**Background**

A toy brand that sells online needs a battery-powered robot figure for children from three years. It rolls across the floor by itself, plays music and flashes. Behind its clear front, coloured gears turn from the feet to the head. Parents choose it from a picture and a short film. A toy that arrives cracked, or that sits against the skirting board until someone lifts it, comes back as a return.

**Goals**

- At least 20 gears are seen from the front, and all turn while the toy runs. None turns faster than 90 times a minute, so that a child can follow it. Fingers can't reach them.
- It rolls at 0.2 m/s or more on a hard, smooth floor.
- When it meets a wall or a chair leg, it finds its own way off.
- It stays on its feet when it bumps and turns.
- One set of cells gives an hour of play.

**Constraints**

- 200,000 a year, as a cheap product.
- At most 230 mm high, 130 mm wide and 90 mm deep, and 350 g with cells.
- Power comes from three AAA cells (IEC R03, at most 10.5 x 44.5 mm, 4.5 V together), which the brand already packs with its toys. A parent changes them with a screwdriver, and a child can't open the compartment. One cell put in backwards must do no harm.
- EN 71-1 applies, with its compression test of 110 N on the head.
- The toy still works after its carton falls 0.8 m.
- Use is indoors and dry.
- The maker is an ordinary toy firm. It has moulding, printing, painting and assembly lines, and suppliers for tooling, pressed and turned metal, wire goods, electronics, textiles and packaging.

**Design reasoning**

**What floor and gears ask of one motor**

I start with the two speeds. The toy must roll at 0.2 m/s and its gears must stay under 90 rpm. I take a 130-size brushed motor with a slow winding. On 4.5 V it turns at 9,400 rpm at most unloaded and stalls at 2.5 mN m. At its rated load of 0.5 mN m it runs at 7,500 rpm and takes 0.2 A. On wheels of 16.6 mm, 0.2 m/s is 230 rpm, so the wheels can have a reduction of 32.6:1 at most. The smallest display gears will have 12 teeth against 20 on most others, so they run 1.67 times as fast. The 20-tooth gears must then stay under 54 rpm. Three fresh cells of 1.6 V can turn the unloaded motor at 10,030 rpm, so that takes at least 186:1.

A second motor would separate the two jobs, but it adds 0.2 A. With sound and lamps the toy draws about 0.35 A, so an hour takes 0.35 Ah. Two motors would need 0.55 Ah from AAA cells, at a drain that suits them badly. I use one motor and branch the train late.

The motor lies across the heels in a flat closed gearbox. Its 8-tooth pinion drives a 28-tooth crown, followed by stages of 10/32 and 16/32. The third gear then has two outputs on one axis. Its 32-tooth wheel drives 26 teeth on an upright shaft to the wheels. Its 10-tooth pinion drives a 48-tooth take-off gear that runs free on the same shaft and comes up between the feet. The wheels get 29.6:1, or 254 rpm and 0.22 m/s. The first display gear gets 188:1, or 40 rpm.

**Getting off a wall without a sensor**

Reversing the motor at a wall needs a sensor or a timer, and sends the toy back along its own line. I put the two drive wheels in a cage that swivels about the upright shaft instead. A pinion on the shaft drives a crown on the wheels' axle. While the wheels roll, they need little torque, and the drag of a thrust ring under the gearbox holds the cage straight. When they are blocked, the pinion carries the cage round until they find a free way.

I take 300 g, or 2.9 N, of which about 1.7 N rests on the drive tyres. At 3 % rolling drag, the shaft gives 0.09 N x 8.3 mm x 8/13 = 0.46 mN m. The greased ring resists with 1.7 N x 0.1 x 6.1 mm = 1.0 mN m, so the cage stays put. Spinning the tyres at a friction of 0.8 takes 1.7 x 0.8 x 8.3 x 8/13 = 7 mN m. The motor's rated 0.5 mN m gives 9.1 mN m at the shaft, and its stall 46, before losses and the display's share.

A rigid cage would be simpler, but a toy that leans on an obstacle would lift one tyre. The cage therefore rocks 6 degrees each way in its fork. With the tyres' middles 23.3 mm apart, that covers 2.4 mm of height. It costs room, as a tyre at the end of the rock passes the gearbox with about 0.7 mm to spare, less the tyre's stretch and the plays. The cage's teeth are of module 0.8, not 0.5. A stalled motor gives 2.5 x 18.2 = 46 mN m at the shaft, which is 14 N on the pinion's 3.2 mm pitch radius.

Pegs under the base catch a tip. With the centre of mass near 82 mm up and 20.5 mm ahead of the rear wheels, balance is lost backward at 15 degrees, as the toy turns about their axle, 6 mm up. The heel pegs land at 7.

**Twenty-two gears in closed rings**

The display gears have module 1: twelve of 20 teeth, eight of 12, a 44-tooth chest gear with a dome, and the input gear with a crown on its front. The train climbs both legs, meets at the belly, parts round the waist and meets again at the chest. This closes one ring of six gears and one of four. Even numbers can turn, but the last mesh must also find its teeth in phase. Thighs straight above the knees close the first ring, and waist gears 28.5 degrees off upright close the second.

Steel pins held between two shells would mean 22 loose parts and pegs across the view. I mould 22 split posts on one frame, and each gear snaps over two barbs. On the longer posts the barbs stand 0.35 mm outside the bore's narrowest part. The gears have 0.4 mm of end float, the input gear 0.25 mm, and nothing on the clear side holds them.

**Shells, moulds and metal**

At 200,000 a year everything plastic is injection moulded. The front shell is clear polycarbonate, 1.8 mm thick. Clear polystyrene is cheaper, but too brittle for a parcel. Rear shell, frame, base, display gears and gearbox housing are ABS. The drive gears and the fork are acetal, which runs well on steel and on ABS.

The shells part on one upright plane, with 2 degrees of draft on the sculpted skin and 0.7 on most inner features. Eight screws enter from behind, so the face stays clean. The posts' barbs are undercuts, so windows through the frame let mould steel form their undersides. The three shafts are cold-headed steel of 2 mm, and the cell contacts are stamped.

For the 110 N push, the frame stands on two studs of the gearbox. With the push 2 mm ahead of the seam, 23.5/35.5 of it goes to the drive wheels. With the toy's weight that is 37 N a wheel, 3.55 mm outside the cage's wall. The 2 mm axle then sees 32 x 131 / (π x 8) = 167 MPa, which drawn C10C steel bears, as it yields at about 300 MPa or more. Round crests on the cage stand 0.15 mm under the fork and take a hard blow off its small trunnions.

**Cells, sound and leads**

The three cells stand upright in the back of the legs, behind a door with two hooks and a captive screw. Keepers beside each contact stand about 0.4 mm proud of it. A plus pip reaches past them, and the flat end of a reversed cell doesn't. One small board carries sound, resettable fuses and five keyed sockets. Motor, slide switch, 28 mm speaker, four self-flashing lamps, plugs, pins and screws are bought. Above the feet, all sixteen leads run behind the frame, and none crosses the swivel.

**Putting it together**

Cage, cage shaft and gearbox are built first. The gearbox goes onto the base, followed by the switch and the foot cover. Lamps, board and gears go onto the frame, from the input gear upward. The frame's tenon drops into the gearbox lid, so one piece places both gears of the upper crown mesh. Everything then lies in the front shell. The leads to cells and speaker have loops, so they plug in with the rear shell held 45 mm off. A parent opens only the cell door. For repair, ten screws free the shells.

**Against the brief**

- Gears: the number is met, with 22, and the shells close them off. Their speed is to be tested. Rolling takes only 0.46 / 18.2 = 0.03 mN m at the motor, so I count it as unloaded. A faster winding, with 9,000 rpm at 1 mN m and a stall of 3.4, would then reach 9,000 x 3.4 / 2.4 = 12,750 rpm, or 113 rpm at the small gears. The slow one reaches 9,400 x 4.8 / 4.5 = 10,030 rpm on fresh cells, or 10,030 / 188 x 20 / 12 = 89 rpm. That is only 1 % under the limit, and cells of 1.65 V would give 92 before friction. If fresh cells turn the gears too fast, the input gear's crown needs 15 teeth, not 14.
- Speed: to be tested. It is 0.22 m/s if the friction of 22 gears leaves the motor at its rated speed. For 0.2 m/s the motor must hold 6,810 rpm, where it has 2.5 x (1 - 6,810 / 9,400) = 0.69 mN m to give. When the cells have sunk to 1.2 V each, only 2.0 x (1 - 6,810 / 7,520) = 0.19 mN m is left, so the toy may fall below 0.2 m/s late in the hour. The test must cover that too. If it fails, an axle crown of 12 teeth asks for only 6,280 rpm and leaves 0.33 mN m.
- Getting off obstacles: to be tested. Both drive wheels are fast on one axle, so one tyre skids in every swing. The slow winding leaves little to spare for that: it takes 7 / 18.2 = 0.38 mN m of the motor's rated 0.5, before losses and the display's share. If the cage hangs, it needs tyres with less grip.
- Staying upright: to be tested.
- An hour of play: to be tested, at about 0.35 A.
- Size: met, at 208 mm high, 114 wide and 81 deep. Mass: met, at 300 g.
- Cells: met. The door needs a screwdriver, and a reversed cell leaves the circuit open.
- 110 N: to be tested. The axle holds by calculation, but I have not worked out the shells. That must be done before the moulds are made.
- The rest of EN 71-1: to be tested, with the loudness of the music, edges and points.
- Carton drop: to be tested.
- Cheap: not costed. There are 27 moulded shapes, so tooling is the risk.

Some weak spots stay open. The trough round the axle's crown clears the floor by only 0.85 mm, so this is a toy for smooth floors. No clutch protects the display. If it jams, the stalled motor can put 2.5 x 107.5 / 4 = 67 N, before losses, on one tooth of the take-off pinion. At the foot of the input gear's crown tooth, loaded halfway up, that makes 67 x 1.2 x 6 / (1.6 x 1.75²) = 98 MPa, about twice what ABS bears. The fuse acts too late to prevent that, and the closed shells only keep things out, so the take-off gear must get a slipping clutch. Some inside corners of the gearbox case, shells and foot cover are still sharp, and must be rounded before tooling. I release the board only when the sound chip's pinout has been checked against its data sheet, which is still to be done.

design.py (build123d, millimetres) builds the pieces and their assembly, and ends with product, the parts list, where each made piece names the folder of its shop programs. Its other words: bodies: what moves as one, the first standing still; joins: how the copies of a body hold; joints: a tree, each at 0 in the pose drawn; holds_by: the pair that keeps a setting, or hand, or load; lifted: off the floor for this move; stops: copies that meet at the end of a range; couples: gears, screws, belts and cables; rolls: how it runs on the floor; cables: drawn only; order: each copy with the way it comes from, and how far; show: about six seconds of the product at work; set: formed after fitting; along: threaded on before the wire is fixed; yearly: how many are made in a year; spec: the ratings, loads, sizes and flows of such a product; turn: leaves its place by turning; drives: what moves each axis. Part 1 of 3:

FILE: design.py
"""Transparent gear robot: a bump-and-go toy whose one motor also turns 22 gears behind a clear front."""

import math
from bisect import bisect
from functools import cache
from itertools import accumulate

from build123d import *


# x runs to the robot's left, y to the back from the seam of the shells, z up from the floor.
FRONT, BACK = -1, 1
DRAFT = 0.7
SKIN_DRAFT = 2
SHUT_OFF = 3
OVERRUN = 0.5
SHELL_WALL = 1.8
WALL = 1.6
THIN_WALL = 1.4
CORNER_R = 0.7
BASED = (Align.CENTER, Align.CENTER, Align.MIN)

# Tapping screws 2.3, pan head
SCREW_D, SCREW_HEAD_D, SCREW_HEAD_H = 2.3, 4.4, 1.9
SHELL_SCREW_L, LONG_SCREW, SHORT_SCREW = 10, 8, 6
CLEAR_R, PILOT_R, PILOT_PC_R = 1.3, 0.92, 1.0
BOSS_R, WELL_R, TUBE_R = 2.4, 2.4, 3.5

# Skin. Rows: z, inner x, outer x, depth ahead of the seam, depth behind it. n: how full the section is.
# start, end: length and fullness of a closed end, the scale at which a buried one stops, and how far out its tip lies.
HEAD = dict(rows=[(178, -30, 30, 26.5, 22), (185, -30.5, 30.5, 27, 22.5)], n=2.6, start=(12, 2.8), end=(22, 2.2))
HELMET_DOME = dict(HEAD, end=(22, 2.8))
NECK = dict(rows=[(154, -21, 21, 16.5, 14), (160.5, -20, 20, 15.5, 13), (165.5, -16.5, 16.5, 13, 11), (174, -16.5, 16.5, 13, 11)], n=3)
TRUNK = dict(rows=[(105, -23, 23, 17.5, 16), (110, -23.5, 23.5, 18.5, 16), (118, -26, 26, 24, 19),
                   (126, -29.5, 29.5, 25, 21), (136, -32.5, 32.5, 25.5, 22), (148, -32.5, 32.5, 25.5, 22)], n=3, end=(15.3, 2.9))
BELT = dict(rows=[(103, -25.5, 25.5, 21, 18), (106, -25.5, 25.5, 21, 18)], n=3, start=(8, 4, 0.7), end=(8, 4, 0.7))
HIPS = dict(rows=[(97, -18, 18, 20, 15), (103, -18, 18, 20, 15)], n=2.4, start=(13, 1.8))
SHOULDER = dict(rows=[(146, 19.5, 50.5, 15, 11), (149, 19.5, 50, 15, 11)], n=2.8, start=(9, 3), end=(13.5, 2))
UPPER_ARM = dict(rows=[(111, 35.5, 53.5, 11.5, 7), (122, 34.5, 54, 12, 7), (128, 33, 53.3, 12, 7), (135, 24, 52, 12, 7),
                       (146, 24, 48, 11.5, 7)], n=3.6)
FOREARM = dict(rows=[(106, 32.5, 57, 16, 9), (110, 32.5, 57, 15.5, 9), (114, 33, 56.3, 14.8, 8.8)], n=3, start=(10.5, 2.1, 0.1, 0.75), end=(13, 2.2))
# The fist's rows run round a centre (x, z, radius of the run), from the wrist to the blunt fingertips, and give inner and outer radius.
FIST = dict(rows=[(-9, 2.4, 11, 17, 6), (-3, 2.4, 12.5, 17, 6.5), (4, 2.6, 12.9, 17, 7), (11, 3, 12.7, 17, 7), (15.5, 3, 12.2, 16.7, 7),
                  (18.5, 2.8, 11.7, 16.3, 7)], n=3, crest=0.36, end=(4.2, 2.5), about=(39, 97, 8), sections=44)
# The clear half runs on into the thumb, which is cored from behind and reaches back to the seam
FIST_AND_THUMB = dict(FIST, rows=[(-18.5, 2.4, 9, 16.5, 0), (-14, 2.4, 9.8, 17, 0), *FIST["rows"]], start=(3.8, 2.3))
LEG = dict(rows=[(31, -10, 34.5, 25, 21), (44, -9, 35.5, 24.5, 20.8), (52, -5, 34.3, 22, 20.6), (62, -3, 32, 20.5, 20.4),
                 (78, -3, 29, 19, 17.5), (90, -4, 26.5, 18, 16), (104, -6, 23, 17, 15.5)], n=3.2)
# The calf steps out of the flank at the knee, and stays full down to the ankle.
CALF = dict(rows=[(33, 14, 37.5, 20, 13), (44, 14, 39, 20, 13), (52, 14, 37.7, 18.8, 13), (62, 13, 35.2, 17.3, 13), (68, 12, 33.6, 16.5, 13)],
            n=3.6, end=(6.5, 3))
FOOT = dict(rows=[(14, -7.5, 39.5, 42.3, 35.5), (20, -7.3, 40, 42.3, 35.5), (29, -6.5, 39.7, 39.8, 35), (34, -6, 39.5, 36.5, 31),
                  (39, -7.5, 39.2, 29, 24), (43, -8, 36, 21, 17), (44.5, -7, 33, 17, 13)], n=3.8)
SOLE = dict(rows=[(8, -9, 41.5, 44, 37), (14, -9, 41.5, 44, 37)], n=3.8, end=(9, 5, 0.8))
# Discs about x: height of the axis, and their outline as (x, radius)
ANKLE_Z, ANKLE = 32, [(31, 13.5), (40.5, 13.5), (43, 11), (43.6, 6.5), (45, 5.5), (45.3, 0)]
EAR_Z, EAR = 183.5, [(25, 8.5), (31, 8.5), (32.3, 7), (32.7, 0)]
ANKLE_ROOM = [(30, 11.9), (39.8, 11.9), (41.5, 10.2), (42.4, 0)]
EAR_ROOM = [(24, 6.9), (29.5, 6.9), (30.1, 6), (30.2, 0)]
# Raised plates of the front: how proud, and half of the outline as (x, z, corner radius)
HELMET = 0.5, [(0, 189.5, 0), (14.5, 189.5, 7), (16.5, 215, 0), (0, 215, 0)]
CREST = 1.2, [(0, 193, 0), (7, 193, 6), (7.5, 215, 0), (0, 215, 0)]
VISOR = 0.8, [(0, 170, 0), (23.5, 171, 7), (24, 190.5, 4), (12, 186.5, 20), (0, 186.5, 0)]
BREAST_PLATE = 0.7, [(0, 126, 0), (4, 126, 8), (14, 120, 12), (26, 126, 6), (29, 142, 10), (25, 156, 2), (19.5, 156, 1),
                     (18.5, 141.5, 6), (4, 144.5, 10), (0, 144.5, 0)]
BREAST_BAND = 1.3, [(0, 134, 0), (4, 134, 10), (16, 130, 12), (26.5, 135, 4), (27.5, 142, 8), (24.3, 154.5, 1), (20.8, 154.5, 1),
                    (19.5, 139.8, 7), (4, 143.2, 10), (0, 143.2, 0)]
BELLY_PLATE = 0.4, [(0, 115, 0), (10, 115, 9), (12, 129, 0), (0, 129, 0)]
COLLAR = 0.6, [(0, 155, 0), (13, 155, 14), (18.3, 158.2, 1), (18.3, 166, 0), (0, 166, 0)]
# Raised plates of one arm and one leg, with their whole outline
GAUNTLET = 0.6, [(36.5, 107, 1), (44.5, 107, 5), (49.5, 100.5, 0.6), (51.5, 105.5, 4), (54.5, 108, 1), (53, 118, 2), (36.5, 118, 2)]
THIGH_PANEL = 0.5, [(20, 96.5, 1), (22.5, 96.5, 1), (27, 81, 1), (24, 81, 1)]
TOE_PLATE = 0.6, [(4, 21, 1), (33.5, 21, 1), (29, 33, 5), (5, 33, 3)]
WELT = 0.4, [(2, 9, 0), (38.5, 9, 0), (38.5, 15.3, 1), (2, 15.3, 1)]
KNEE_PAD = 0.8, [(6.5, 61.5, 2), (26, 61.5, 2), (25, 79.5, 8.5), (7, 79.5, 8.5)]
KNEE_CAP = 1.4, [(9.5, 64, 1.5), (23, 64, 1.5), (22.3, 76.5, 6), (9.8, 76.5, 6)]
SHIN_PAD = 0.7, [(8.5, 47.5, 8), (27.5, 47.5, 8), (26.5, 60, 1.5), (7.5, 60, 1.5)]
THIGH_STRIPE = 0.6, [(13.5, 81.5, 1), (17.5, 81.5, 1), (17.5, 94.5, 1), (12, 94.5, 1)]
BUCKLE_Z = 103.5
BUCKLE = [(9.8, 14), (9.4, 21.8), (7.4, 22), (7, 22.9), (5, 23), (4.6, 23.8), (2.6, 23.9), (2, 24.6), (0, 24.7)]
BUCKLE_ROOM = [(8.1, 13), (7.8, 19.9), (3, 22.2), (0, 22.6)]
# The shells end in a lip that rises toward toes and heels, for draft. In front it lies between base and foot cover
LIP_Z, LIP_T, LIP_W, LIP_PLAY = 9.8, 1.4, 3.8, 0.25
# Two screws hold the base to blocks in the heels, and two pads carry the toes
HEEL_SCREW, HEEL_BLOCK_W, HEEL_BLOCK_Y, HEEL_BLOCK_Z = (27, 31), 5.2, 28.5, 18.3
TOE_PAD, TOE_PAD_R = (16, -41.7), 1.2
# Screws and pins of the shells, on the side of +x: x, z
HEAD_SCREW, CHEST_SCREW, FIST_SCREW, KNEE_SCREW = (28.2, EAR_Z), (26.2, 127), (46, 99.5), (29.4, 68)
SHELL_SCREWS = [HEAD_SCREW, CHEST_SCREW, FIST_SCREW, KNEE_SCREW]
SHELL_PILOT_DEPTHS = [7.5, 12, 13, 11.5]
# The chest screws lie so near the flanks that their wells are open to the side: length and bearing of the opening
CHEST_WELL_L, CHEST_WELL_TURN = 3, -20
# The outer lip of each knee screw's well ends in a land: its distance behind the seam, and its width
KNEE_LAND_Y, KNEE_LAND_W = 8, 4.2
SHELL_PINS = [(14, 163.5), (50.8, 129.4), (24.6, 87.5), (33.8, 57)]
PIN_BOSS_R, SHELL_PIN_R, SHELL_PIN_L = 1.9, 0.75, 2.4

# Frame
FRAME_T, FRAME_INSET, FRAME_FIST_INSET, FRAME_BOTTOM = 1.8, SHELL_WALL + 0.65, SHELL_WALL + 0.45, 30.2
# A tenon in the gearbox's lid sets the input gear's crown to its pinion
TENON_W, TENON_Z, MORTISE_PLAY, MORTISE_TOP = 7, 26.9, 0.05, 29.3
SHELL_SCREW_Y = FRAME_T + WALL
POST_R, POST_ROOT, BARB_W, BARB_H = 2.62, 0.25, 2.2, 1.7
# Radius over the barbs and width of the slot. The short posts have thinner legs, which bend by 1.7 % as a gear goes on.
LONG_POST, SHORT_POST = (3.1, 1.3), (3.05, 2)
# The window under a barb reaches so far inside and outside its edge
BARB_REACH = 0.8, 0.1
FLOAT = 0.2
LAMPS = [(44.6, 145), (18, 108.8)]
LAMP_D, LAMP_LEGS = 3, 4
# Hollow blocks: outline (x, z, corner radius) and height
SHOULDER_HOOD = [(42.1, 148.3, 0.6), (46.6, 148.3, 0.6), (45.6, 153, 1.5), (40.4, 153, 0.6)], 7
WAIST_HOOD = [(15, 112, 0.6), (20.3, 112, 0.6), (21.6, 118, 1.5), (15, 117.4, 0.6)], 10
# The brow: a dome with the rows of a skin, three raised facets on it (x, z, half width, half height), and a wing to each side
BROW = dict(rows=[(196.5, -9.3, 9.3, 9.5, 0), (198, -9.5, 9.5, 9.6, 0)], n=2.5, start=(6.8, 1.8), end=(5.6, 2.2), sections=32)
BROW_FACETS, BROW_FACET_H, BROW_FACET_R = [(-5, 198.8, 3.7, 3.2), (0, 194.7, 4, 3.2), (5, 198.8, 3.7, 3.2)], 0.8, 1.2
# A wing's section at its root and at its end: x, z of its lower and upper foot, z of the edges of its face, and height
BROW_WING = [(5, 194.2, 203, 196.6, 200.2, 7.6), (13.8, 194.4, 201.2, 196.3, 198.8, 6.2)]
BROW_END_LEAN = 5
# The nose bar: width at the brow and at its foot, height, lower end, and the bevel of its edges
NOSE_W, NOSE_H, NOSE_Z, NOSE_BEVEL = (2.8, 3.5), 7, 180, 0.7
GOGGLE_R, GOGGLE_W, GOGGLE_H, GOGGLE_EDGE_R, GOGGLE_ARCS = 12.6, 1.8, 4.4, 0.7, [(21, 60), (-66, 50)]
# Armour outside each goggle (radius, width, height, start and sweep), the plate on it, and two ribs toward the ear
GOGGLE_ARMOUR, GOGGLE_PLATE = (14.3, 2.2, 3.2, 47, 32), (14.6, 1.2, 3.8, 57, 16)
EAR_RIBS, EAR_RIB_L, EAR_RIB_H = (26, -22), 1.7, 3
# Low reliefs of the frame
RELIEF = 0.6
SHIELD, SHIELD_RIM = [(15.5, 157.2, 0.4), (19, 157, 3), (22, 158.3, 0.5), (24.5, 157, 3), (29, 156, 0.4), (26, 152.3, 3), (18, 151.7, 2)], 1.1
HIP_RUNGS, HIP_RUNG = [(18.3, 95), (18.5, 92.7), (18.7, 90.4)], (4, 1.2)
SASH = [(0, 99, 0), (21.3, 99, 0), (21, 106, 0), (0, 106, 0)]
HIP_PLATE = [(14, 97, 1), (21.8, 97, 1), (22, 90, 1), (19, 87.5, 1), (14, 90.5, 1)]
CUFF = [(36, 113, 1), (53.5, 116, 1), (54, 107, 1), (50, 104, 1), (36, 106.5, 1)]
# Stiffening ribs and wire guides on the frame's back
RIB_X, RIB_Z, RIB_T, RIB_H = 18.5, (52, 102), 1, 3.5
WIRE_GUIDES = [(13, 69), (13, 90)]
# Rings keep the chest gear's heavy dome from tilting, and take the thrust of the input gear's crown: outer and inner radius, height
STEADIES = {"chest": (20.1, 19, 2.1), "input": (8.3, 7.2, 2.45)}

# Display train: module 1, 20 degrees
MODULE, BACKLASH = 1, 0.25
SMALL, MEDIUM, LARGE, INPUT_CROWN = 12, 20, 44, 14
BORE_R, HUB_R, HUB_L = 2.75, 4.2, 7.5
# Gates are sunk under the faces that run: depth, and width at the bottom and at the mouth
GATE_SINK, GATE_SINK_W = 0.6, (1.5, 2.3)
TEETH_Z, TEETH_W = 2.3, 3
TEETH_TOP = TEETH_Z + TEETH_W
RIM_R, WEB_T, WINDOWS, WINDOW_R, SPOKE_W = 7.6, 1.6, 6, (4.7, 7.2), 2.4
DOME = [(19.9, TEETH_TOP), (19, 14), (18.2, 15.2), (18.1, 16.6), (17.2, 17.2), (17.1, 18.6), (16.2, 20.3), (13.2, 20.3), (13, 19.3)]
DOME_ROOM = [(18.5, TEETH_Z), (17.4, 13.6), (15.6, 16.4), (15, 17.8)]
DOME_HOLE_R, DOME_TUBE_R = 3.4, 4.7
# Relief on the dome's face: rings (outer, inner radius), four fan spokes, three grooves in each, and arrows between them
DOME_RINGS, DOME_RING_H, DOME_BOSS_R = [(9.4, 8.4), (7.4, 6.2)], 0.4, 5
DOME_SPOKES, DOME_SPOKE = 4, [(4, -1.3), (14, -5), (14, 5), (4, 1.3)]
DOME_GROOVE, DOME_GROOVE_R, DOME_GROOVE_STEP = (3.2, 0.7), 10.6, 11
DOME_ARROW = [(9, -1.7), (12.6, 0), (9, 1.7)]
INPUT_Z = 42.5
# Each gear on the left or in the middle: teeth, its driver, and its bearing from that driver, outward from upright.
# The thighs straight above the knees, and 28.5 degrees at the waist, put both closed loops in phase.
TRAIN = {"knee": (MEDIUM, "input", 35), "ankle": (MEDIUM, "knee", 137.5), "thigh": (MEDIUM, "knee", 0),
         "belly": (MEDIUM, "thigh", None), "waist": (SMALL, "belly", 28.5), "chest": (LARGE, "waist", None),
         "shoulder": (MEDIUM, "chest", 73), "upper arm": (SMALL, "shoulder", 135), "elbow": (SMALL, "upper arm", 169),
         "forearm": (SMALL, "elbow", 173), "neck": (MEDIUM, "chest", None), "eye": (MEDIUM, "neck", 44)}

# Gearbox: module 0.5, and 0.8 in the cage, whose teeth bear the stalled motor
FINE, FINE_BACKLASH = 0.5, 0.12
CAGE_MODULE, CAGE_BACKLASH = 0.8, 0.36
PINION, PINION_SHIFT, PINION_ADDENDUM = 8, 0.4, 0.75
FIRST_CROWN, FIRST_PINION = 28, 10
SECOND_WHEEL, SECOND_PINION = 32, 16
THIRD_WHEEL, THIRD_PINION = 32, 10
SHAFT_WHEEL, TAKE_OFF_WHEEL, AXLE_CROWN = 26, 48, 13
SHIFT, SHIFTED_ADDENDUM = 0.25, 0.9
# Crown teeth in modules: tip and root from the pinion's axis, and width of the tip. Where a wheel or a cage floats, they reach deeper.
FINE_CROWN, DEEP_CROWN, CROWN_FOOT, DEEP_DEDENDUM = (3.55, 5.4, 0.4), (3.35, 5.7, 0.3), 1.75, 1.55
FIRST_CROWN_R, AXLE_CROWN_R, INPUT_CROWN_R = (6.8, 8), (4.9, 6.1), (6.6, 8.2)
# Pressed hubs sit on straight knurls of 2.18 over the crests, 0.2 tight; the shafts are drawn plain
SHAFT_D, TIGHT_R, AXLE_RUN_R = 2, 0.99, 1.1
# Radial play of each bearing that sets a mesh of module 0.5
PLAY = 0.05
RUN_R = SHAFT_D / 2 + PLAY
SWIVEL = (0, -14)
TRAIN_BEARING = 120
LOW_DECK, HIGH_DECK, GEAR_W = 20.8, 23.6, 2
GEAR_TOP = 26.1
NOSE_FLOOR, CROWN_FLOOR, MOTOR_FLOOR, LID_Z = 18.7, 12.7, 9.6, 26.7
CASE_WALL, PAD_R, PAD_H = 1.3, 2, 0.6
# The floor swells round the cage's bearing, above to a pad and below to a cone (radius at tip and root)
SWIVEL_Z, SWIVEL_PAD_R, SWIVEL_CONE_R = 17.9, 5.6, (7, 12)
# The gear pins are pressed 0.02 tight into bosses of the case, and the lid finds them by funnels and steadies them
LONG_PIN, SHORT_PIN, PIN_TOP, PIN_SEAT_R, PIN_HOLE_R, FUNNEL = 18, 10, 29.3, 0.99, 1.07, 0.5
# Caps on the lid close two of their holes; a pad under the foot cover's deck lies over the third
PIN_CAP_Z = 30.6
HIGH_BOSS_Z, LOW_BOSS_Z = 21.6, 10.4
MOTOR_Z, MOTOR_OFFSET, MOTOR_PINION_OFFSET, PINION_L = 19, 14.4, 5.5, 4
# 130-size motor
MOTOR_L, MOTOR_W, MOTOR_H, MOTOR_SHAFT_L, MOTOR_NOSE, MOTOR_TAIL = 25, 20, 15, 9.5, (3, 1.6), (5, 2)
TAG_Y, TAG_Z, TAG_L = 5.5, 4.3, 4.5
CASE_OUTLINE = [(-14.3, -28.3, 14), (14.3, -28.3, 14), (14.3, -6, 10), (22.5, 4, 4), (22.5, 29.8, 2.4), (-28.4, 29.8, 9),
                (-28.4, 11, 10), (-14.3, -12, 6)]
LID_SCREWS = [(12.5, 4), (-9.3, 26.4), (-24.2, 5.6)]
LID_PEGS, PEG_R, PEG_L, LID_PEG_PLAY = [(-15.2, -14), (15.2, -14)], 0.9, 2.4, 0.1
# The frame stands on two studs on the case's walls, so that a push on the head goes straight to the wheels
FRAME_RESTS, REST_R = [(20.6, 1.4), (-22.8, 1.4)], 1.4
# A cross wall ahead of the motor braces the case under them: x0, x1, y0, y1
BRACE = 2.5, 22, 5.9, 7.4
# Ribbed ears on the base's posts: place, and from there the bearing to the case, the length and the splay of the ribs
CASE_EARS = {(27.5, 7.5): (180, 9, 0), (-31.8, 11.5): (0, 9, 0), (21, -28.8): (145, 20, 28), (-21, -28.8): (35, 20, 28)}
EAR_R, EAR_T, EAR_RIB_T = 3, 2, 1.3
# The cage shaft's wheel and pinion are pressed home against its collar
SHAFT_Z, CAGE_PINION_L, SHAFT_COLLAR_R = (11.8, 39.5), 3.4, 1.5
TAKE_OFF_HUB_R, TAKE_OFF_PINION_Z = 5.2, (33.2, 36.8)
# The lid's neck bears the take-off gear, and pilots the foot cover
LID_BORE_R, LID_NECK_R, LID_NECK_Z = 5.36, 6.5, 30.8
GEAR_GATE_X = 3.5

# Swivel fork. The cage rocks in it, so that both tyres keep their grip while an obstacle makes the toy lean
ROCK, ROCK_Z, TRUNNION_R = 6, 11.8, 1.3
FORK_X, FORK_Z, FORK_HUB_R, THRUST_R = 7.3, 16, 3, (6.6, 5.6)
# Each cheek ends in a C that snaps over a trunnion: width at the plate and at the C, thickness, lower end, throat
CHEEK_W, CHEEK_T, CHEEK_Z, CHEEK_THROAT = (7, 4.8), 1.7, 10.4, 2.3

# Wheel cage
CAGE_R, CAGE_Z, CAGE_RIM_Z, CAGE_BOX = 19.1, 3.4, 7, (8.1, 8.5)
CAGE_SCREWS, CAGE_PEGS, CAGE_EAR_T, CAGE_SEAT_H = [(0, -13.6), (0, 13.6)], [(-4.8, -10.2), (4.8, 10.2)], 1.9, 3.5
CROWN_WELL_R, CROWN_WELL_X, CROWN_WELL_T = 6.45, (2.3, 6.65), 1
# Two lugs reach over a ledge in the base's ring, which takes a pull on the wheels. They run clear while the wheels' push tilts the cage
LUG_W, LUG_R, LUG_Z, LEDGE_R, LEDGE_Z = 7, 21.4, (6.6, 8.3), 20.3, 5.6
# The tyres grow as they are stretched on, and still clear the gearbox at the ends of the rock
WHEEL_R, WHEEL_X, WHEEL_W, TYRE_T, TYRE_W, TYRE_STRETCH = 8.3, 8.25, 5.6, 1.5, 4, 0.2
REAR_Y, REAR_WHEEL_R, REAR_WHEEL_X, REAR_WHEEL_W = 21.5, 6, 24, 4
# The rear axle is borne on both sides of each wheel: play of the wheel, width and foot of a bearing
REAR_PLAY, REAR_BEARING_W, REAR_BEARING_Z = 0.4, 2.3, 4.4

# Base and foot cover
BASE_Z, BASE_INSET, RING_R, RING_Z = 8, 0.8, (22.4, 23.6), 4
BASE_TOP = BASE_Z + WALL
# Pegs that catch the toy when it tips
PEGS, PEG_FOOT_R, PEG_Z, PEG_FLARE = [(30, -34.5), (34.5, 18)], 1.9, 3, 0.7
# Two more under the heels land before a backward tip passes its balance
HEEL_PEG, HEEL_PEG_Z = (16, 32.5), 1.5
# The fence inside the shells' lip: thickness, and its gaps (x0, x1, y0, y1) at the cage, the gearbox and the rear wheels
FENCE_T, FENCE_GAPS = 1.3, [(-16, 16, -50, 0), (-50, 50, 4, 26), (20, 50, 20, 40), (-50, -20, 20, 40)]
FOOT_SCREWS, FOOT_BOSS_Z, POST_FLOOR = [(27, -24.5), (27, -5.5)], 13, 16.5
FLANGE_Z, FLANGE_INSET, TOE_Z, TOE_BACK_Y = 12, SHELL_WALL + 0.35, 32.2, 4
# Levels of a toe cap and of the skirt under it: z, inner x, outer x, depth ahead of the seam, and how full the plan is
TOE_SKIRT = [(FLANGE_Z, -5.2, 37.1, 40.1, 3.8), (18.5, -4.8, 36.8, 39.8, 3.8)]
TOE_CAP = [(18.5, -4.3, 36.4, 39.4, 3.8), (21.5, -2.8, 36, 39.1, 3.8), (26, 0, 34.9, 37.9, 4), (29.5, 2.3, 33.5, 36.4, 4.2),
           (TOE_Z, 4.2, 32, 34.7, 4.4)]
TOE_EDGE_R = 1.6
# The floor of the cleft between the toes lies close over the gearbox: half its width, and its line as (y, z, corner radius)
DECK_Z, CLEFT_W = 31, 12
CLEFT = [(-33.5, FLANGE_Z, 0), (-30.2, 29.9, 2.1), (-21, 29.9, 0), (-17, DECK_Z, 0), (TOE_BACK_Y, DECK_Z, 0)]
# Panel lines of each cap: x of the two that run down, and their width and depth. The two across lie on the second and third level.
TOE_LINES, TOE_LINE_W, TOE_LINE_DEPTH = (7.7, 23.3), 0.5, 0.3
# Embossed on each foot: a gear, the rim of a second one at the toe, two eyelets and a border
EMBOSSED_AT, EMBOSSED_TEETH, EMBOSSED_RINGS, EMBOSSED_H = (18.8, -14), 18, (6.2, 4.2), 0.5
TOE_GEAR_AT, TOE_GEAR_TEETH, EYELETS, EYELET_R, BORDER = (18, -48), 40, [(10.5, -24), (10.5, -4)], (1.8, 0.8), (1.3, 2.1)
# The edges of the cleft are relieved under the input gear: room round its teeth
INPUT_ROOM = 0.6
HOOD_R, HOOD_Z, HOOD_BACK, NUB_R, NUB_Z = 8, 38.6, -11, 2.3, 41.2
# Slide switch, one pole and two ways: ears 19 apart, body 12 x 5.8 x 5, travel 3
SWITCH_BODY, SWITCH_EAR_T, SWITCH_TRAVEL, SWITCH_PIN_L = (5.8, 12, 5), 0.5, 3, 3.5

# Bay for three cells IEC R03 (AAA), 10.5 x 44.5 at most
CELL_D, CELL_L, CELL_PITCH, CELL_Y = 10.3, 44.3, 10.7, 15.4
PLATE_T, PLATE_H, TERMINAL_W, PLATE_PLAY = 0.5, 9, 9.4, 0.15
# A pimple on each contact meets a cell's plus pip (IEC R03: 0.8 high at least), or centres a spring
PIMPLE_D, PIMPLE_H = 1.5, 0.8
# Each contact's tail passes through the floor and is folded under it: angle, inner radius, and where the fold begins
TAIL_W, TAIL_L, TAIL_HOLE, TAIL_SLOT = 3.4, 5.5, 1.5, 1.1
FOLD, FOLD_R, FOLD_AT = 60, 0.5, 0.8
# A spring's end coil lies within a cell's flat minus contact (IEC R03: 4.3 across at least)
SPRING_D, SPRING_WIRE, SPRING_L, SPRING_FREE = 4, 0.4, 5.1, 8
BAY_L, BAY_W, BAY_Z, BAY_FLOOR = CELL_L + SPRING_L + 2 * PLATE_T + PIMPLE_H, 32.4, 74.3, 10.15
KEEPER_W, KEEPER_H, DIVIDER_T, DIVIDER_L, DIVIDER_H = 4.2, 7, 1.1, 36, 2.2
# Plus and minus signs in the bay's floor: distance from its middle, length and width of a stroke, depth
SIGN_Z, SIGN_L, SIGN_W, SIGN_DEPTH = 15, 5, 1.1, 0.3
PACK_W, PACK_Z, PACK_Y = 43.2, (36, 111), 22.4
# The door swings out on its hooks by DOOR_SWING degrees as its screw is undone, and is then drawn off them
DOOR_W, DOOR_Z, DOOR_T, DOOR_SWING, DOOR_SLIDE, DOOR_SCREW_Z = 37.2, (41.6, 107.8), 1.5, 10, 3, 104
DOOR_Y = PACK_Y - DOOR_T
TAB_X, TAB_W, TAB_Y, TAB_T, TAB_HOOK, TAB_WINDOW = 9, 8, DOOR_Y - THIN_WALL - 0.25, 1.5, 3.2, 5.5
# Ribs between and beside the cells stiffen the door: x and height
DOOR_RIBS, DOOR_RIB_T, DOOR_RIB_L = [(CELL_PITCH / 2, 2.9), (15.5, 2.2)], 1.1, 47
# Captive tapping screw: a clip DIN 6799 sits under the door on its plain neck
DOOR_SCREW_D, DOOR_SCREW_L, DOOR_SCREW_HEAD, DOOR_CLEAR_R, DOOR_PILOT_R, SCREW_NECK_D, SCREW_NECK_L = 2.6, 10, (4.9, 2.1), 1.45, 1.1, 1.9, 2.6
CLIP_D, CLIP_T, CLIP_MOUTH, CLIP_WELL_R = 4.5, 0.5, 1.6, 2.65
GRIP_Z, GRIP_PITCH, GRIP_RIDGES, GRIP_W, GRIP_H = 96.3, 2.4, 4, 12, 0.5
# Speaker and board
SPEAKER_Z, SPEAKER_R, SPEAKER_Y, SPEAKER_RIM, SPEAKER_H = 139, 14, 18, 2.2, 5.4
GRILLE_PITCH, GRILLE_W, GRILLE_LENGTHS = 3.6, 1.5, [10, 17, 20, 21, 20, 17, 10]
BOARD_SIZE, BOARD_CORNER, BOARD_T, BOARD_Z, BOARD_Y, BOARD_HOLE_X, BOARD_HOLE_D = (36, 30), 1.5, 1.2, 127, 6, 8.5, 2.7
# Side-entry sockets JST PH and their keyed plugs
PLUG_PITCH, SOCKET_ENDS, SOCKET_L, SOCKET_H, SOCKET_PINS_Y, PLUG_IN, PLUG_OUT = 2, 3.9, 7.6, 4.8, 6.25, 4.85, 2
# Ways, the mouth as x and z from the board's middle, and its turn from upward. Each kind of harness has its own number of ways.
SOCKETS = {"speaker": (2, (0, 15), 0), "cells": (3, (-6.5, -15), 180), "chassis": (5, (5.5, -15), 180),
           "right lamps": (4, (-18, 8.5), -90), "left lamps": (4, (18, 8.5), 90)}


def polar(centre, radius, angle):
    return centre[0] + radius * math.cos(math.radians(angle)), centre[1] + radius * math.sin(math.radians(angle))


def pairs(points):
    """Each point on the left and on the right."""
    return [(hand * p[0], *p[1:]) for p in points for hand in (-1, 1)]


def symmetric(half):
    """A whole outline from its half at +x, which starts and ends on the middle line."""
    return half[1:-1] + [(-p[0], *p[1:]) for p in half[-2:0:-1]]


def lean(length):
    return length * math.tan(math.radians(DRAFT))


def meshed(phase, toward, back, teeth, ratio):
    """The angle of a tooth of the follower. Its driver has a tooth at phase; each sees the mesh at toward and back."""
    pitch = 360 / teeth
    return (back + pitch + ratio * (phase - toward)) % pitch - pitch / 2


def lay_train():
    """Place, teeth, phase and driver of each display gear."""
    gears = {"input": dict(at=(0, INPUT_Z), teeth=MEDIUM, phase=0, driver=None)}
    for name, (teeth, by, bearing) in TRAIN.items():
        for hand, word in ((1, "left "), (-1, "right ")) if bearing is not None else ((1, ""),):
            driver = by if by in gears else (word or "left ") + by
            before = gears[driver]
            span = MODULE * (teeth + before["teeth"]) / 2
            toward = math.degrees(math.acos(-before["at"][0] / span)) if bearing is None else 90 - hand * bearing
            phase = meshed(before["phase"], toward, toward + 180, teeth, -before["teeth"] / teeth)
            gears[word + name] = dict(at=polar(before["at"], span, toward), teeth=teeth, phase=phase, driver=driver)
    return gears


GEARS = lay_train()
THIRD_AT = polar(SWIVEL, FINE * (THIRD_WHEEL + SHAFT_WHEEL) / 2, TRAIN_BEARING)
SECOND_AT = polar(THIRD_AT, FINE * (SECOND_PINION + THIRD_WHEEL) / 2, TRAIN_BEARING)
FIRST_AT = polar(SECOND_AT, FINE * (FIRST_PINION + SECOND_WHEEL) / 2, TRAIN_BEARING)
MOTOR_X, MOTOR_Y = FIRST_AT[0] + MOTOR_OFFSET, FIRST_AT[1]
FIRST_Z = CROWN_FLOOR + THIN_WALL + PAD_H + 0.1
SWITCH_AT = (-FOOT_SCREWS[0][0], (FOOT_SCREWS[0][1] + FOOT_SCREWS[1][1]) / 2)
SWITCH_EARS = FOOT_SCREWS[1][1] - FOOT_SCREWS[0][1]
BAY_ENDS = (BAY_Z - BAY_L / 2, BAY_Z + BAY_L / 2)
BRIDGE_W = TERMINAL_W + CELL_PITCH
PIMPLES = {TERMINAL_W: [(0, CELL_Y - BAY_FLOOR)], BRIDGE_W: pairs([(CELL_PITCH / 2, CELL_Y - BAY_FLOOR)])}
OTHER_END = Pos(Z=BAY_Z) * Rot(Y=180) * Pos(Z=-BAY_Z)
# Each cell's x, with its minus end down, or turned to the other end
CELL_PLACES = [(Pos(), -CELL_PITCH), (OTHER_END, 0), (Pos(), CELL_PITCH)]
# The cage's walls meet the fork's edges at the ends of the rock.
CAGE_TOP = ROCK_Z + (FORK_Z - ROCK_Z) * math.cos(math.radians(ROCK)) - FORK_X * math.sin(math.radians(ROCK))


# Sketches and drafted features

def outline(points):
    """A polygon of (x, y, corner radius)."""
    with BuildSketch() as sketch:
        Polygon(*[p[:2] for p in points], align=None)
        for x, y, radius in points:
            if radius:
                fillet(sketch.vertices().sort_by_distance((x, y, 0))[0], radius)
    return sketch.sketch


def discs(points, radius):
    with BuildSketch() as sketch:
        with Locations(*points):
            Circle(radius)
    return sketch.sketch


def oblongs(points, width, height, radius=0):
    with BuildSketch() as sketch:
        with Locations(*points):
            RectangleRounded(width, height, radius) if radius else Rectangle(width, height)
    return sketch.sketch


def between(x0, x1, y0, y1, radius=0):
    return oblongs([((x0 + x1) / 2, (y0 + y1) / 2)], abs(x1 - x0), abs(y1 - y0), radius)


def inset(sketch, amount):
    with BuildSketch() as smaller:
        add(sketch)
        offset(amount=-amount, kind=Kind.INTERSECTION)
    return smaller.sketch


def upright(sketch, wide, narrow, angle=DRAFT):
    """The sketch at height wide, drawn to height narrow with draft."""
    pull = Plane((0, 0, wide), z_dir=(0, 0, math.copysign(1, narrow - wide)))
    solids = []
    for face in sketch.faces():
        prism = Solid.extrude(Pos(Z=wide) * face, (0, 0, narrow - wide))
        solids.append(prism.draft(prism.faces().sort_by(Axis.Z)[1:-1], pull, angle) if angle else prism)
    return Part(solids)


def tub(sketch, rim_z, floor_z, radius):
    """Drawn down with draft, and rounded at its floor."""
    with BuildPart() as body:
        add(upright(sketch, rim_z, floor_z))
        fillet(body.edges().group_by(Axis.Z)[0], radius)
    return body.part


def fore_aft(sketch, wide, narrow, angle=DRAFT):
    """The same along y, for a sketch in x and z."""
    return Plane.XZ.location * upright(sketch, -wide, -narrow, angle)


def sideways(sketch, x0, x1):
    """A sketch in y and z, drawn straight from x0 to x1."""
    return Plane.YZ.location * upright(sketch, x0, x1, 0)


def turned(profile):
    """A body of revolution about z, from (radius, z) all round its section."""
    with BuildPart() as body:
        with BuildSketch(Plane.XZ):
            Polygon(*profile, align=None)
        revolve(axis=Axis.Z)
    return body.part


def saddle(centre, radius, mouth, angle=3):
    """A round seat that opens toward the height mouth, up or down, and flares by angle."""
    x, z = centre
    way = math.copysign(1, mouth - z)
    side, rise = polar((0, 0), radius, angle)
    flare = side + (abs(mouth - z) + rise) * math.tan(math.radians(angle))
    with BuildSketch() as sketch:
        with BuildLine():
            ThreePointArc((x - side, z - way * rise), (x, z - way * radius), (x + side, z - way * rise))
            Polyline((x + side, z - way * rise), (x + flare, mouth), (x - flare, mouth), (x - side, z - way * rise))
        make_face()
    return sketch.sketch


def funnelled(radius, mouth, end, lead):
    """A hole along z with a lead-in at its mouth."""
    return turned([(0, mouth), (radius + lead, mouth), (radius, mouth + math.copysign(lead, end - mouth)), (radius, end), (0, end)])


def ring(centre, outer, inner):
    return discs([centre], outer) - discs([centre], inner)


def spur(module, teeth, backlash, shift=0, addendum=1, dedendum=1.25):
    """An involute gear of 20 degrees with a tooth on +x; it takes half of the backlash."""
    pressure = math.radians(20)
    pitch_r = module * teeth / 2
    base_r, tip_r, root_r = pitch_r * math.cos(pressure), pitch_r + module * (shift + addendum), pitch_r + module * (shift - dedendum)
    thickness = module * (math.pi / 2 + 2 * shift * math.tan(pressure)) - backlash / 2

    def flank(radius, at, hand):
        roll = math.acos(min(1, base_r / radius))
        half = thickness / (2 * pitch_r) + math.tan(pressure) - pressure - math.tan(roll) + roll
        return polar((0, 0), radius, at + hand * math.degrees(half))

    low_r = max(base_r, root_r)
    edges = []
    for at in (360 * k / teeth for k in range(teeth)):
        for hand in (-1, 1):
            edges.append(Edge.make_three_point_arc(*(flank(r, at, hand) for r in (low_r, 0.6 * low_r + 0.4 * tip_r, tip_r))))
            if low_r > root_r:
                edges.append(Edge.make_line(flank(root_r, at, hand), flank(low_r, at, hand)))
        edges.append(Edge.make_line(flank(tip_r, at, -1), flank(tip_r, at, 1)))
        edges.append(Edge.make_three_point_arc(flank(root_r, at, 1), polar((0, 0), root_r, at + 180 / teeth), flank(root_r, at + 360 / teeth, -1)))
    with BuildSketch() as gear:
        make_face(edges)
    return gear.sketch


def pinion(module, backlash, dedendum=1.25):
    return spur(module, PINION, backlash, PINION_SHIFT, PINION_ADDENDUM, dedendum)


def crown(module, teeth, radii, root_z, form, start=0):
    """A ring of crown teeth for the 8-tooth pinion, standing on root_z."""
    height, foot, land = module * (form[1] - form[0]), module * CROWN_FOOT / 2, module * form[2] / 2
    root = Pos(Z=root_z) * between(*radii, -foot, foot)
    tip = Pos(Z=root_z + height) * between(radii[0] + lean(height), radii[1] - lean(height), -land, land)
    with BuildPart() as tooth:
        loft([root, tip], ruled=True)
    return [place * tooth.part for place in PolarLocations(0, teeth, start).local_locations]


def crown_disc_r(module, radii):
    return math.hypot(radii[1], module * CROWN_FOOT / 2) + 0.05


# The sculpted skin

def half_section(x0, x1, depth, n, slope, side, crest=0.5):
    """A superellipse over the seam from x0 to x1, which leans in by slope."""
    middle = x0 + crest * (x1 - x0)
    halves = middle - x0, x1 - middle
    tilt = min(slope * depth, 0.6 * min(halves))
    turns = [k * math.pi / 400 for k in range(401)]
    rises = [math.sin(t) ** (2 / n) if 0 < k < 400 else 0 for k, t in enumerate(turns)]
    fine = [(middle + (halves[t < math.pi / 2] - tilt * r) * math.copysign(abs(math.cos(t)) ** (2 / n), math.cos(t)), side * depth * r)
            for t, r in zip(turns, rises)]
    run = [0, *accumulate(map(math.dist, fine, fine[1:]))]
    spots = [(i := bisect(run, s := run[-1] * k / 14) - 1, (s - run[i]) / (run[i + 1] - run[i])) for k in range(1, 14)]
    points = [fine[0], *([a + (b - a) * t for a, b in zip(fine[i], fine[i + 1])] for i, t in spots), fine[-1]]
    ways = [Vector(-tilt, way * side * depth).normalized() * (run[-1] / 14) for way in (1, -1)]
    arch = Edge.make_spline([Vector(*p) for p in points], ways, parameters=list(range(15)), scale=False)
    return Face(Wire([arch, Edge.make_line(fine[-1], fine[0])]))


def closing(row, way, wall, length, fullness, last=0.1, tip=0.5):
    """Rows that round off an end."""
    (z, x0, x1, depth), length = row, length - wall
    middle, tilt = x0 + tip * (x1 - x0), min(depth * math.tan(math.radians(SKIN_DRAFT)), length / 2)
    return [(z + way * (tilt * (1 - f) + (length - tilt) * (1 - f ** fullness) ** (1 / fullness)),
             middle + (x0 - middle) * f, middle + (x1 - middle) * f, depth * f)
            for f in (0.995, 0.98, 0.95, 0.9, 0.8, 0.7, 0.6, 0.5, 0.4, 0.3, 0.2, 0.1) if f >= last]


def evened(rows, count=None):
    """Rows at even steps, on curves that pass through the given ones and never overshoot."""
    steps = [math.hypot(b[0] - a[0], max(abs(v - u) for u, v in zip(a[1:], b[1:]))) for a, b in zip(rows, rows[1:])]
    rates = [[(v - u) / h for u, v in zip(a, b)] for a, b, h in zip(rows, rows[1:], steps)]
    slopes = [rates[0], *([2 * p * q / (p + q) if p * q > 0 else 0 for p, q in zip(a, b)] for a, b in zip(rates, rates[1:])), rates[-1]]
    out, count = [], count or min(max(round(sum(steps) / 2), 10), 28)
    for i in range(count):
        s, k = i * sum(steps) / (count - 1), 0
        while k < len(steps) - 1 and s > steps[k]:
            s, k = s - steps[k], k + 1
        t, h = s / steps[k], steps[k]
        out.append([(1 + 2 * t) * (1 - t) ** 2 * a + t * (1 - t) ** 2 * h * p + t * t * (3 - 2 * t) * b + t * t * (t - 1) * h * q
                    for a, b, p, q in zip(rows[k], rows[k + 1], slopes[k], slopes[k + 1])])
    return out


def slants(rows, column):
    near = [(rows[max(k - 1, 0)], rows[min(k + 1, len(rows) - 1)]) for k in range(len(rows))]
    return [math.hypot(1, (b[column] - a[column]) / (b[0] - a[0])) for a, b in near]


def stations(form, side, wall, whole=False):
    """Place and row of each section of a form, a wall inside its skin. whole: one body across both legs."""
    rows = [(z, -x1 if whole else x0, x1, front if side == FRONT else back) for z, x0, x1, front, back in form["rows"]]
    rows = [(z, x0 + wall * a, x1 - wall * b, depth - wall * c)
            for (z, x0, x1, depth), a, b, c in zip(rows, *(slants(rows, k) for k in (1, 2, 3)))]
    if "start" in form:
        rows = closing(rows[0], -1, wall, *form["start"])[::-1] + rows
    if "end" in form:
        rows = rows + closing(rows[-1], 1, wall, *form["end"])
    rows = evened(rows, form.get("sections"))
    if "about" in form:
        x, z, radius = form["about"]
        # The closed ends run straight on.
        runs = [min(max(row[0], form["rows"][0][0]), form["rows"][-1][0]) for row in rows]
        return [Pos(x, 0, z) * Rot(Y=math.degrees(run / radius)) * Pos(Z=run - row[0]) for run, row in zip(runs, rows)], rows
    return [Pos(Z=row[0]) for row in rows], rows


def limb(form, side, wall=0, whole=False):
    """The front or back half of a form, as one smooth solid."""
    places, rows = stations(form, side, wall, whole)
    slope, crest = math.tan(math.radians(SKIN_DRAFT)), form.get("crest", 0.5)
    sections = [place * Pos(Y=-side * OVERRUN) * half_section(x0, x1, depth + OVERRUN, form["n"], slope * min(max(a, b), 4), side, crest)
                for place, (_, x0, x1, depth), a, b in zip(places, rows, slants(rows, 1), slants(rows, 2))]
    with BuildPart() as body:
        loft(sections)
        split(bisect_by=Plane.XZ, keep=Keep.TOP if side == FRONT else Keep.BOTTOM)
    return body.part


def rim(form, wall):
    """The outline of a form at the seam, in x and z."""
    places, rows = stations(form, FRONT, wall)
    inner, outer = ([(place * Pos(X=row[k])).position for place, row in zip(places, rows)] for k in (1, 2))
    inner, outer = ([(p.X, p.Z) for p in edge] for edge in (inner, outer))
    with BuildSketch() as sketch:
        with BuildLine():
            Spline(*outer)
            Line(outer[-1], inner[-1])
            Spline(*inner)
            Line(inner[0], outer[0])
        make_face()
    return sketch.sketch


def half_disc(z, profile, side):
    """The front or back half of the left ear or ankle disc."""
    with BuildPart() as body:
        with BuildSketch(Plane.XZ):
            Polygon(*[(x, z + r) for x, r in profile], (profile[0][0], z), align=None)
        revolve(axis=Axis((0, 0, z), (-side, 0, 0)), revolution_arc=180)
    return body.part


def buckle(profile):
    return Plane.XZ.location * Pos(Y=BUCKLE_Z) * turned([(0, profile[0][1]), *profile])


def plate(body, proud, points):
    """A raised plate that follows the front of a body."""
    with BuildPart() as raised:
        add(Pos(Y=-proud) * body)
        add(fore_aft(outline(points), -3, -50, 0), mode=Mode.INTERSECT)
    return raised.part


def band(side, wall, proud, points):
    """A raised band that runs over the head, a wall inside its skin."""
    sketch = outline(symmetric(points))
    with BuildPart() as raised:
        add(limb(HELMET_DOME, side, wall - proud))
        add(fore_aft(inset(sketch, wall) if wall else sketch, -side, 30 * side, SKIN_DRAFT), mode=Mode.INTERSECT)
    return raised.part


def sole_outline(side, amount):
    """The plan of the soles on one side of the seam, inset by amount."""
    _, x0, x1, front, back = SOLE["rows"][0]
    slope = math.tan(math.radians(SKIN_DRAFT))
    with BuildSketch() as sketch:
        if side == FRONT:
            add(half_section(x0 + amount, x1 - amount, front - amount, SOLE["n"], slope, side))
            split(bisect_by=Plane.YZ)
            mirror(about=Plane.YZ)
        else:
            add(half_section(amount - x1, x1 - amount, back - amount, SOLE["n"], slope, side))
    return sketch.sketch


def under_lip(side, z):
    """All that lies under a plane through z that rises away from the seam."""
    return sideways(outline([(-5 * side, 0, 0), (60 * side, 0, 0), (60 * side, z + lean(60), 0), (-5 * side, z - lean(5), 0)]), -60, 60)


def figure(side, wall):
    """Head, trunk, arms and legs as one solid, a wall inside the skin."""
    leg = [limb(form, side, wall, whole=side == BACK) for form in (LEG, FOOT, SOLE)]
    arm = [limb(form, side, wall) for form in (SHOULDER, UPPER_ARM, FOREARM, FIST_AND_THUMB if side == FRONT else FIST)]
    with BuildPart() as limbs:
        add([*arm, limb(CALF, side, wall)])
        if side == FRONT:
            add(leg)
        if side == FRONT and not wall:
            add([plate(leg[0], *size) for size in (KNEE_PAD, KNEE_CAP, SHIN_PAD, THIGH_STRIPE, THIGH_PANEL)])
            add([plate(leg[1], *TOE_PLATE), plate(leg[2], *WELT), plate(arm[2], *GAUNTLET)])
        add([half_disc(ANKLE_Z, ANKLE_ROOM if wall else ANKLE, side), half_disc(EAR_Z, EAR_ROOM if wall else EAR, side)])
        split(bisect_by=Plane.YZ)
        mirror(about=Plane.YZ)
    head, trunk = limb(HEAD, side, wall), limb(TRUNK, side, wall)
    with BuildPart() as body:
        add([head, limb(NECK, side, wall), trunk, limb(BELT, side, wall)])
        add([limb(HIPS, side, wall), buckle(BUCKLE_ROOM if wall else BUCKLE)] if side == FRONT else leg)
        if side == FRONT and not wall:
            for under, (proud, half) in ((head, VISOR), (trunk, BELLY_PLATE), (trunk, BREAST_PLATE), (trunk, BREAST_BAND), (trunk, COLLAR)):
                add(plate(under, proud, symmetric(half)))
        add(band(side, wall, *HELMET))
        if not wall:
            add(band(side, 0, *CREST))
        add(limbs.part)
    return body.part


def pack_outline():
    return between(-PACK_W / 2, PACK_W / 2, *PACK_Z, 4)


@cache
def skin(side):
    """The outside of a shell, solid."""
    with BuildPart() as body:
        add(figure(side, 0))
        if side == BACK:
            add(fore_aft(pack_outline(), 0, PACK_Y, SKIN_DRAFT))
        add(under_lip(side, LIP_Z), mode=Mode.SUBTRACT)
    return body.part


def hollow(side):
    """The inside of a shell, open at the bottom within its lip."""
    with BuildPart() as room:
        add(figure(side, SHELL_WALL))
        add(under_lip(side, LIP_Z + LIP_T), mode=Mode.SUBTRACT)
        add(upright(sole_outline(side, LIP_W), BASE_Z, LIP_Z + 2 * LIP_T, 0))
        add(under_lip(side, LIP_Z), mode=Mode.SUBTRACT)
    return room.part


def inner_posts(points, radius, y, side):
    """Posts that end at y and widen toward the shell's wall."""
    return fore_aft(discs(points, radius + lean(30)), y + 30 * side, y)

# Shells

@cache
def front_room():
    with BuildPart() as room:
        add(hollow(FRONT))
        add([inner_posts(pairs(SHELL_SCREWS), BOSS_R, 0, FRONT), inner_posts(pairs(SHELL_PINS), PIN_BOSS_R, 0, FRONT)], mode=Mode.SUBTRACT)
        add([fore_aft(discs(pairs([at]), PILOT_PC_R), 0, -depth) for at, depth in zip(SHELL_SCREWS, SHELL_PILOT_DEPTHS)])
    return room.part


def shell_pins():
    return fore_aft(discs(pairs(SHELL_PINS), SHELL_PIN_R), 0, SHELL_PIN_L, 3)


def make_front_shell():
    with BuildPart() as shell:
        add(skin(FRONT))
        add(front_room(), mode=Mode.SUBTRACT)
        add(shell_pins())
    return shell.part


def bay_outline(more):
    return oblongs([(0, BAY_Z)], BAY_W + 2 * more, BAY_L + 2 * more, more if more > 1 else 0)


@cache
def rear_pockets():
    """What the back of the rear shell has sunk into it: cell bay, door seat, screw wells and grille."""
    depth, end = DOOR_Y - BAY_FLOOR, BAY_ENDS[0]
    divider = -CELL_PITCH / 2
    face, reach = end + PLATE_T + PLATE_PLAY, TERMINAL_W / 2 + PLATE_PLAY
    with BuildSketch() as slots:
        add(between(divider - CELL_PITCH / 2 + reach, divider + CELL_PITCH / 2 - reach, end - 1, face + 0.5))
        for hand in (-1, 1):
            add(between(hand * (CELL_PITCH + reach), hand * (BAY_W / 2 + 1), end - 1, face + 0.5))
        add(oblongs([(x, face + 0.55) for x in (-1.5 * CELL_PITCH, divider, 1.5 * CELL_PITCH)], KEEPER_W, 1.1))
    keepers = fore_aft(slots.sketch, BAY_FLOOR, BAY_FLOOR + KEEPER_H)
    with BuildSketch() as signs:
        add(oblongs([(0, BAY_Z - SIGN_Z), (0, BAY_Z + SIGN_Z)], SIGN_L, SIGN_W))
        add(oblongs([(0, BAY_Z + SIGN_Z)], SIGN_W, SIGN_L))
    with BuildSketch() as wells:
        with Locations(Pos(*polar(CHEST_SCREW, CHEST_WELL_L / 2, CHEST_WELL_TURN)) * Rot(Z=CHEST_WELL_TURN)):
            SlotCenterToCenter(CHEST_WELL_L, 2 * (WELL_R + lean(25)))
        add(discs([HEAD_SCREW, FIST_SCREW, KNEE_SCREW], WELL_R + lean(25)))
        mirror(about=Plane.YZ)
    with BuildPart() as pockets:
        add(fore_aft(bay_outline(lean(depth)), DOOR_Y, BAY_FLOOR))
        add([keepers, OTHER_END * keepers], mode=Mode.SUBTRACT)
        add(fore_aft(oblongs(pairs([(CELL_PITCH / 2, BAY_Z)]), DIVIDER_T, DIVIDER_L), BAY_FLOOR, BAY_FLOOR + DIVIDER_H, 0), mode=Mode.SUBTRACT)
        tails = oblongs([(x, end + TAIL_SLOT / 2) for x in (-CELL_PITCH, CELL_PITCH / 2)], TAIL_W + 0.6, TAIL_SLOT)
        add([place * fore_aft(tails, BAY_FLOOR, BAY_FLOOR - 2.5, 0) for place in (Pos(), OTHER_END)])
        add([way * Pos(X=x) * fore_aft(signs.sketch, BAY_FLOOR, BAY_FLOOR - SIGN_DEPTH, 0) for way, x in CELL_PLACES])
        add(fore_aft(between(-DOOR_W / 2 - 0.2, DOOR_W / 2 + 0.2, DOOR_Z[0] - 0.3, DOOR_Z[1] + 0.2, 2), PACK_Y + 2, DOOR_Y, 0.5))
        add(fore_aft(oblongs(pairs([(TAB_X, DOOR_Z[0] - 0.15 + TAB_WINDOW / 2)]), TAB_W + 0.6, TAB_WINDOW), DOOR_Y, DOOR_Y - 2.5, 0))
        add(fore_aft(discs([(0, DOOR_SCREW_Z)], CLIP_WELL_R), DOOR_Y, PACK_Y - SCREW_NECK_L, 0))
        add(fore_aft(discs([(0, DOOR_SCREW_Z)], DOOR_PILOT_R), DOOR_Y, PACK_Y - DOOR_SCREW_L - 0.8))
        add(fore_aft(wells.sketch, SHELL_SCREW_Y + 25, SHELL_SCREW_Y))
        lands = oblongs(pairs([(KNEE_SCREW[0] + WELL_R, KNEE_SCREW[1])]), 2 * WELL_R, KNEE_LAND_W)
        add(fore_aft(lands, KNEE_LAND_Y, PACK_Y, -SHUT_OFF))
        for k, length in enumerate(GRILLE_LENGTHS):
            slot = oblongs([(0, SPEAKER_Z + (k - len(GRILLE_LENGTHS) // 2) * GRILLE_PITCH)], length, GRILLE_W + 0.1, 0.7)
            add(fore_aft(slot, PACK_Y + 1, SPEAKER_Y + 0.5))
    return pockets.part


@cache
def rear_room():
    speaker_seat = turned([(SPEAKER_R - 1.5, 6), (SPEAKER_R - 1.3, 0), (SPEAKER_R + 0.05, 0), (SPEAKER_R + 0.1, -SPEAKER_RIM),
                           (SPEAKER_R + 1.1, -SPEAKER_RIM), (SPEAKER_R + 1.3, 6)])
    with BuildPart() as pack:
        add(fore_aft(inset(pack_outline(), SHELL_WALL), 0, DOOR_Y - THIN_WALL, SKIN_DRAFT))
        fillet(pack.faces().sort_by(Axis.Y)[-1].edges(), CORNER_R)
    heel_blocks = oblongs(pairs([(HEEL_SCREW[0], (BASE_Z + HEEL_BLOCK_Z) / 2)]), HEEL_BLOCK_W + 2 * lean(10), HEEL_BLOCK_Z - BASE_Z, 1)
    with BuildPart() as room:
        add(hollow(BACK))
        add(pack.part)
        add([fore_aft(bay_outline(THIN_WALL + lean(14)), BAY_FLOOR + 14 - THIN_WALL, BAY_FLOOR - THIN_WALL),
             inner_posts([(0, DOOR_SCREW_Z)], DOOR_SCREW_D + 0.1, PACK_Y - DOOR_SCREW_L - 1.8, BACK),
             inner_posts([(0, DOOR_SCREW_Z)], CLIP_WELL_R + 1.1, PACK_Y - SCREW_NECK_L - 1.2, BACK),
             inner_posts(pairs(SHELL_SCREWS), TUBE_R, FRAME_T, BACK),
             inner_posts(pairs(SHELL_PINS), PIN_BOSS_R, 0, BACK),
             fore_aft(heel_blocks, HEEL_BLOCK_Y + 10, HEEL_BLOCK_Y),
             Location((0, SPEAKER_Y, SPEAKER_Z), (-90, 0, 0)) * speaker_seat], mode=Mode.SUBTRACT)
        add([fore_aft(discs(pairs(SHELL_SCREWS), CLEAR_R), FRAME_T, SHELL_SCREW_Y, 0),
             fore_aft(discs(pairs(SHELL_PINS), SHELL_PIN_R + 0.15), 0, SHELL_PIN_L + 0.5, 0)])
    return room.part


def heel_pilots():
    return upright(discs(pairs([HEEL_SCREW]), PILOT_R + 0.07), BASE_Z, BASE_Z + LONG_SCREW + 0.8)


def make_rear_shell():
    with BuildPart() as shell:
        add(skin(BACK))
        add(rear_room(), mode=Mode.SUBTRACT)
        add(rear_pockets(), mode=Mode.SUBTRACT)
        add(heel_pilots(), mode=Mode.SUBTRACT)
    return shell.part


def make_cell_door():
    """Lies in x and z; its tabs hook under the edge of the seat."""
    edge = DOOR_Z[0]
    tab = outline([(DOOR_Y, edge, 0), (TAB_Y, edge, 0), (TAB_Y, edge - TAB_HOOK, 0), (TAB_Y - 0.9, edge - TAB_HOOK, 0),
                   (TAB_Y - TAB_T, edge - TAB_HOOK + 1, 0), (TAB_Y - TAB_T, edge + TAB_T, 0), (DOOR_Y, edge + TAB_T + 0.3, 0)])
    with BuildPart() as door:
        add(fore_aft(between(-DOOR_W / 2, DOOR_W / 2, *DOOR_Z, 1.8), DOOR_Y, PACK_Y))
        for hand in (-1, 1):
            add(sideways(tab, hand * TAB_X - TAB_W / 2, hand * TAB_X + TAB_W / 2))
        add(fore_aft(oblongs([(0, GRIP_Z - GRIP_PITCH * k) for k in range(GRIP_RIDGES)], GRIP_W, 1, 0.45), PACK_Y, PACK_Y + GRIP_H, 0))
        for x, height in DOOR_RIBS:
            add(fore_aft(oblongs(pairs([(x, BAY_Z)]), DOOR_RIB_T, DOOR_RIB_L), DOOR_Y, DOOR_Y - height))
        add(fore_aft(discs([(0, DOOR_SCREW_Z)], DOOR_CLEAR_R), DOOR_Y, PACK_Y, 0), mode=Mode.SUBTRACT)
    return door.part


# Frame

def catch_height(teeth):
    return (TEETH_TOP if teeth == SMALL else HUB_L) + 2 * FLOAT


def post_sizes(teeth):
    return SHORT_POST if teeth == SMALL else LONG_POST


def barb_windows(teeth):
    """The openings under a post's two barbs, through which the mould forms them. Their free sides lean, because steel shuts on steel there."""
    catch, (barb_r, _) = catch_height(teeth), post_sizes(teeth)
    inner, outer, half = barb_r - BARB_REACH[0], barb_r + BARB_REACH[1], BARB_W / 2 + 0.05
    flare = (catch + FRAME_T) * math.tan(math.radians(SHUT_OFF))
    with BuildPart() as windows:
        loft([Pos(Z=catch) * between(inner, outer, -half, half),
              Pos(Z=-FRAME_T) * between(inner - lean(catch + FRAME_T), outer + flare, -half - flare, half + flare)], ruled=True)
        mirror(about=Plane.YZ)
    return windows.part


def snap_post(teeth):
    """A split post with two barbs, standing on z = 0 with a flared root."""
    catch, (barb_r, slot) = catch_height(teeth), post_sizes(teeth)
    tip = catch + BARB_H
    with BuildPart() as barbs:
        add(turned([(0, catch), (barb_r, catch), (barb_r, catch + 0.3), (2.2, tip - 0.1), (0, tip - 0.1)]))
        Box(8, BARB_W, 4 * tip, mode=Mode.INTERSECT)
    with BuildPart() as post:
        add(turned([(0, 0), (POST_R + POST_ROOT, 0), (POST_R, 2 * POST_ROOT), (POST_R - lean(tip - 1.2), tip - 0.7), (2, tip), (0, tip)]))
        add(barbs.part)
        add(upright(oblongs([(0, 0)], slot + 2 * lean(tip), 8), tip, 0), mode=Mode.SUBTRACT)
    return post.part


def on_posts(feature):
    """A copy of the feature for each gear."""
    shapes = {teeth: feature(teeth) for teeth in (SMALL, MEDIUM, LARGE)}
    return [Plane.XZ.location * Pos(*gear["at"]) * shapes[gear["teeth"]] for gear in GEARS.values()]


def hoods():
    """Outline and height of the four hoods over the lamps."""
    return [(outline([(hand * x, z, r) for x, z, r in points]), height) for points, height in (SHOULDER_HOOD, WAIST_HOOD) for hand in (-1, 1)]


def brow_wings(wall):
    """Faceted bars from the brow's dome out over each eye, a wall inside their skin."""
    sections = [Plane.YZ.offset(x - wall) * outline([(0, low + wall, 0), (0, high - wall, 0), (wall - height, top - wall / 2, 0.4),
                                                     (wall - height, bottom + wall / 2, 0.4)])
                for x, low, high, bottom, top, height in BROW_WING]
    with BuildPart() as wings:
        loft(sections, ruled=True)
        draft(wings.faces().sort_by(Axis.X)[-1], Plane.XZ, BROW_END_LEAN)
        mirror(about=Plane.YZ)
    return wings.part


def brow(wall):
    dome = limb(BROW, FRONT, wall)
    with BuildPart() as body:
        add([dome, brow_wings(wall)])
        if not wall:
            for x, z, wide, high in BROW_FACETS:
                diamond = [(x - wide, z), (x, z - high), (x + wide, z), (x, z + high)]
                add(plate(dome, BROW_FACET_H, [(*corner, BROW_FACET_R) for corner in diamond]))
    return body.part


def nose():
    (top, foot), brow_z = (width / 2 for width in NOSE_W), BROW_FACETS[1][1] - 1.5
    with BuildPart() as bar:
        add(fore_aft(outline([(-foot, NOSE_Z, 0), (foot, NOSE_Z, 0), (top, brow_z, 0), (-top, brow_z, 0)]), 0, -NOSE_H))
        chamfer(bar.edges().group_by(Axis.Y)[0], NOSE_BEVEL)
    return bar.part
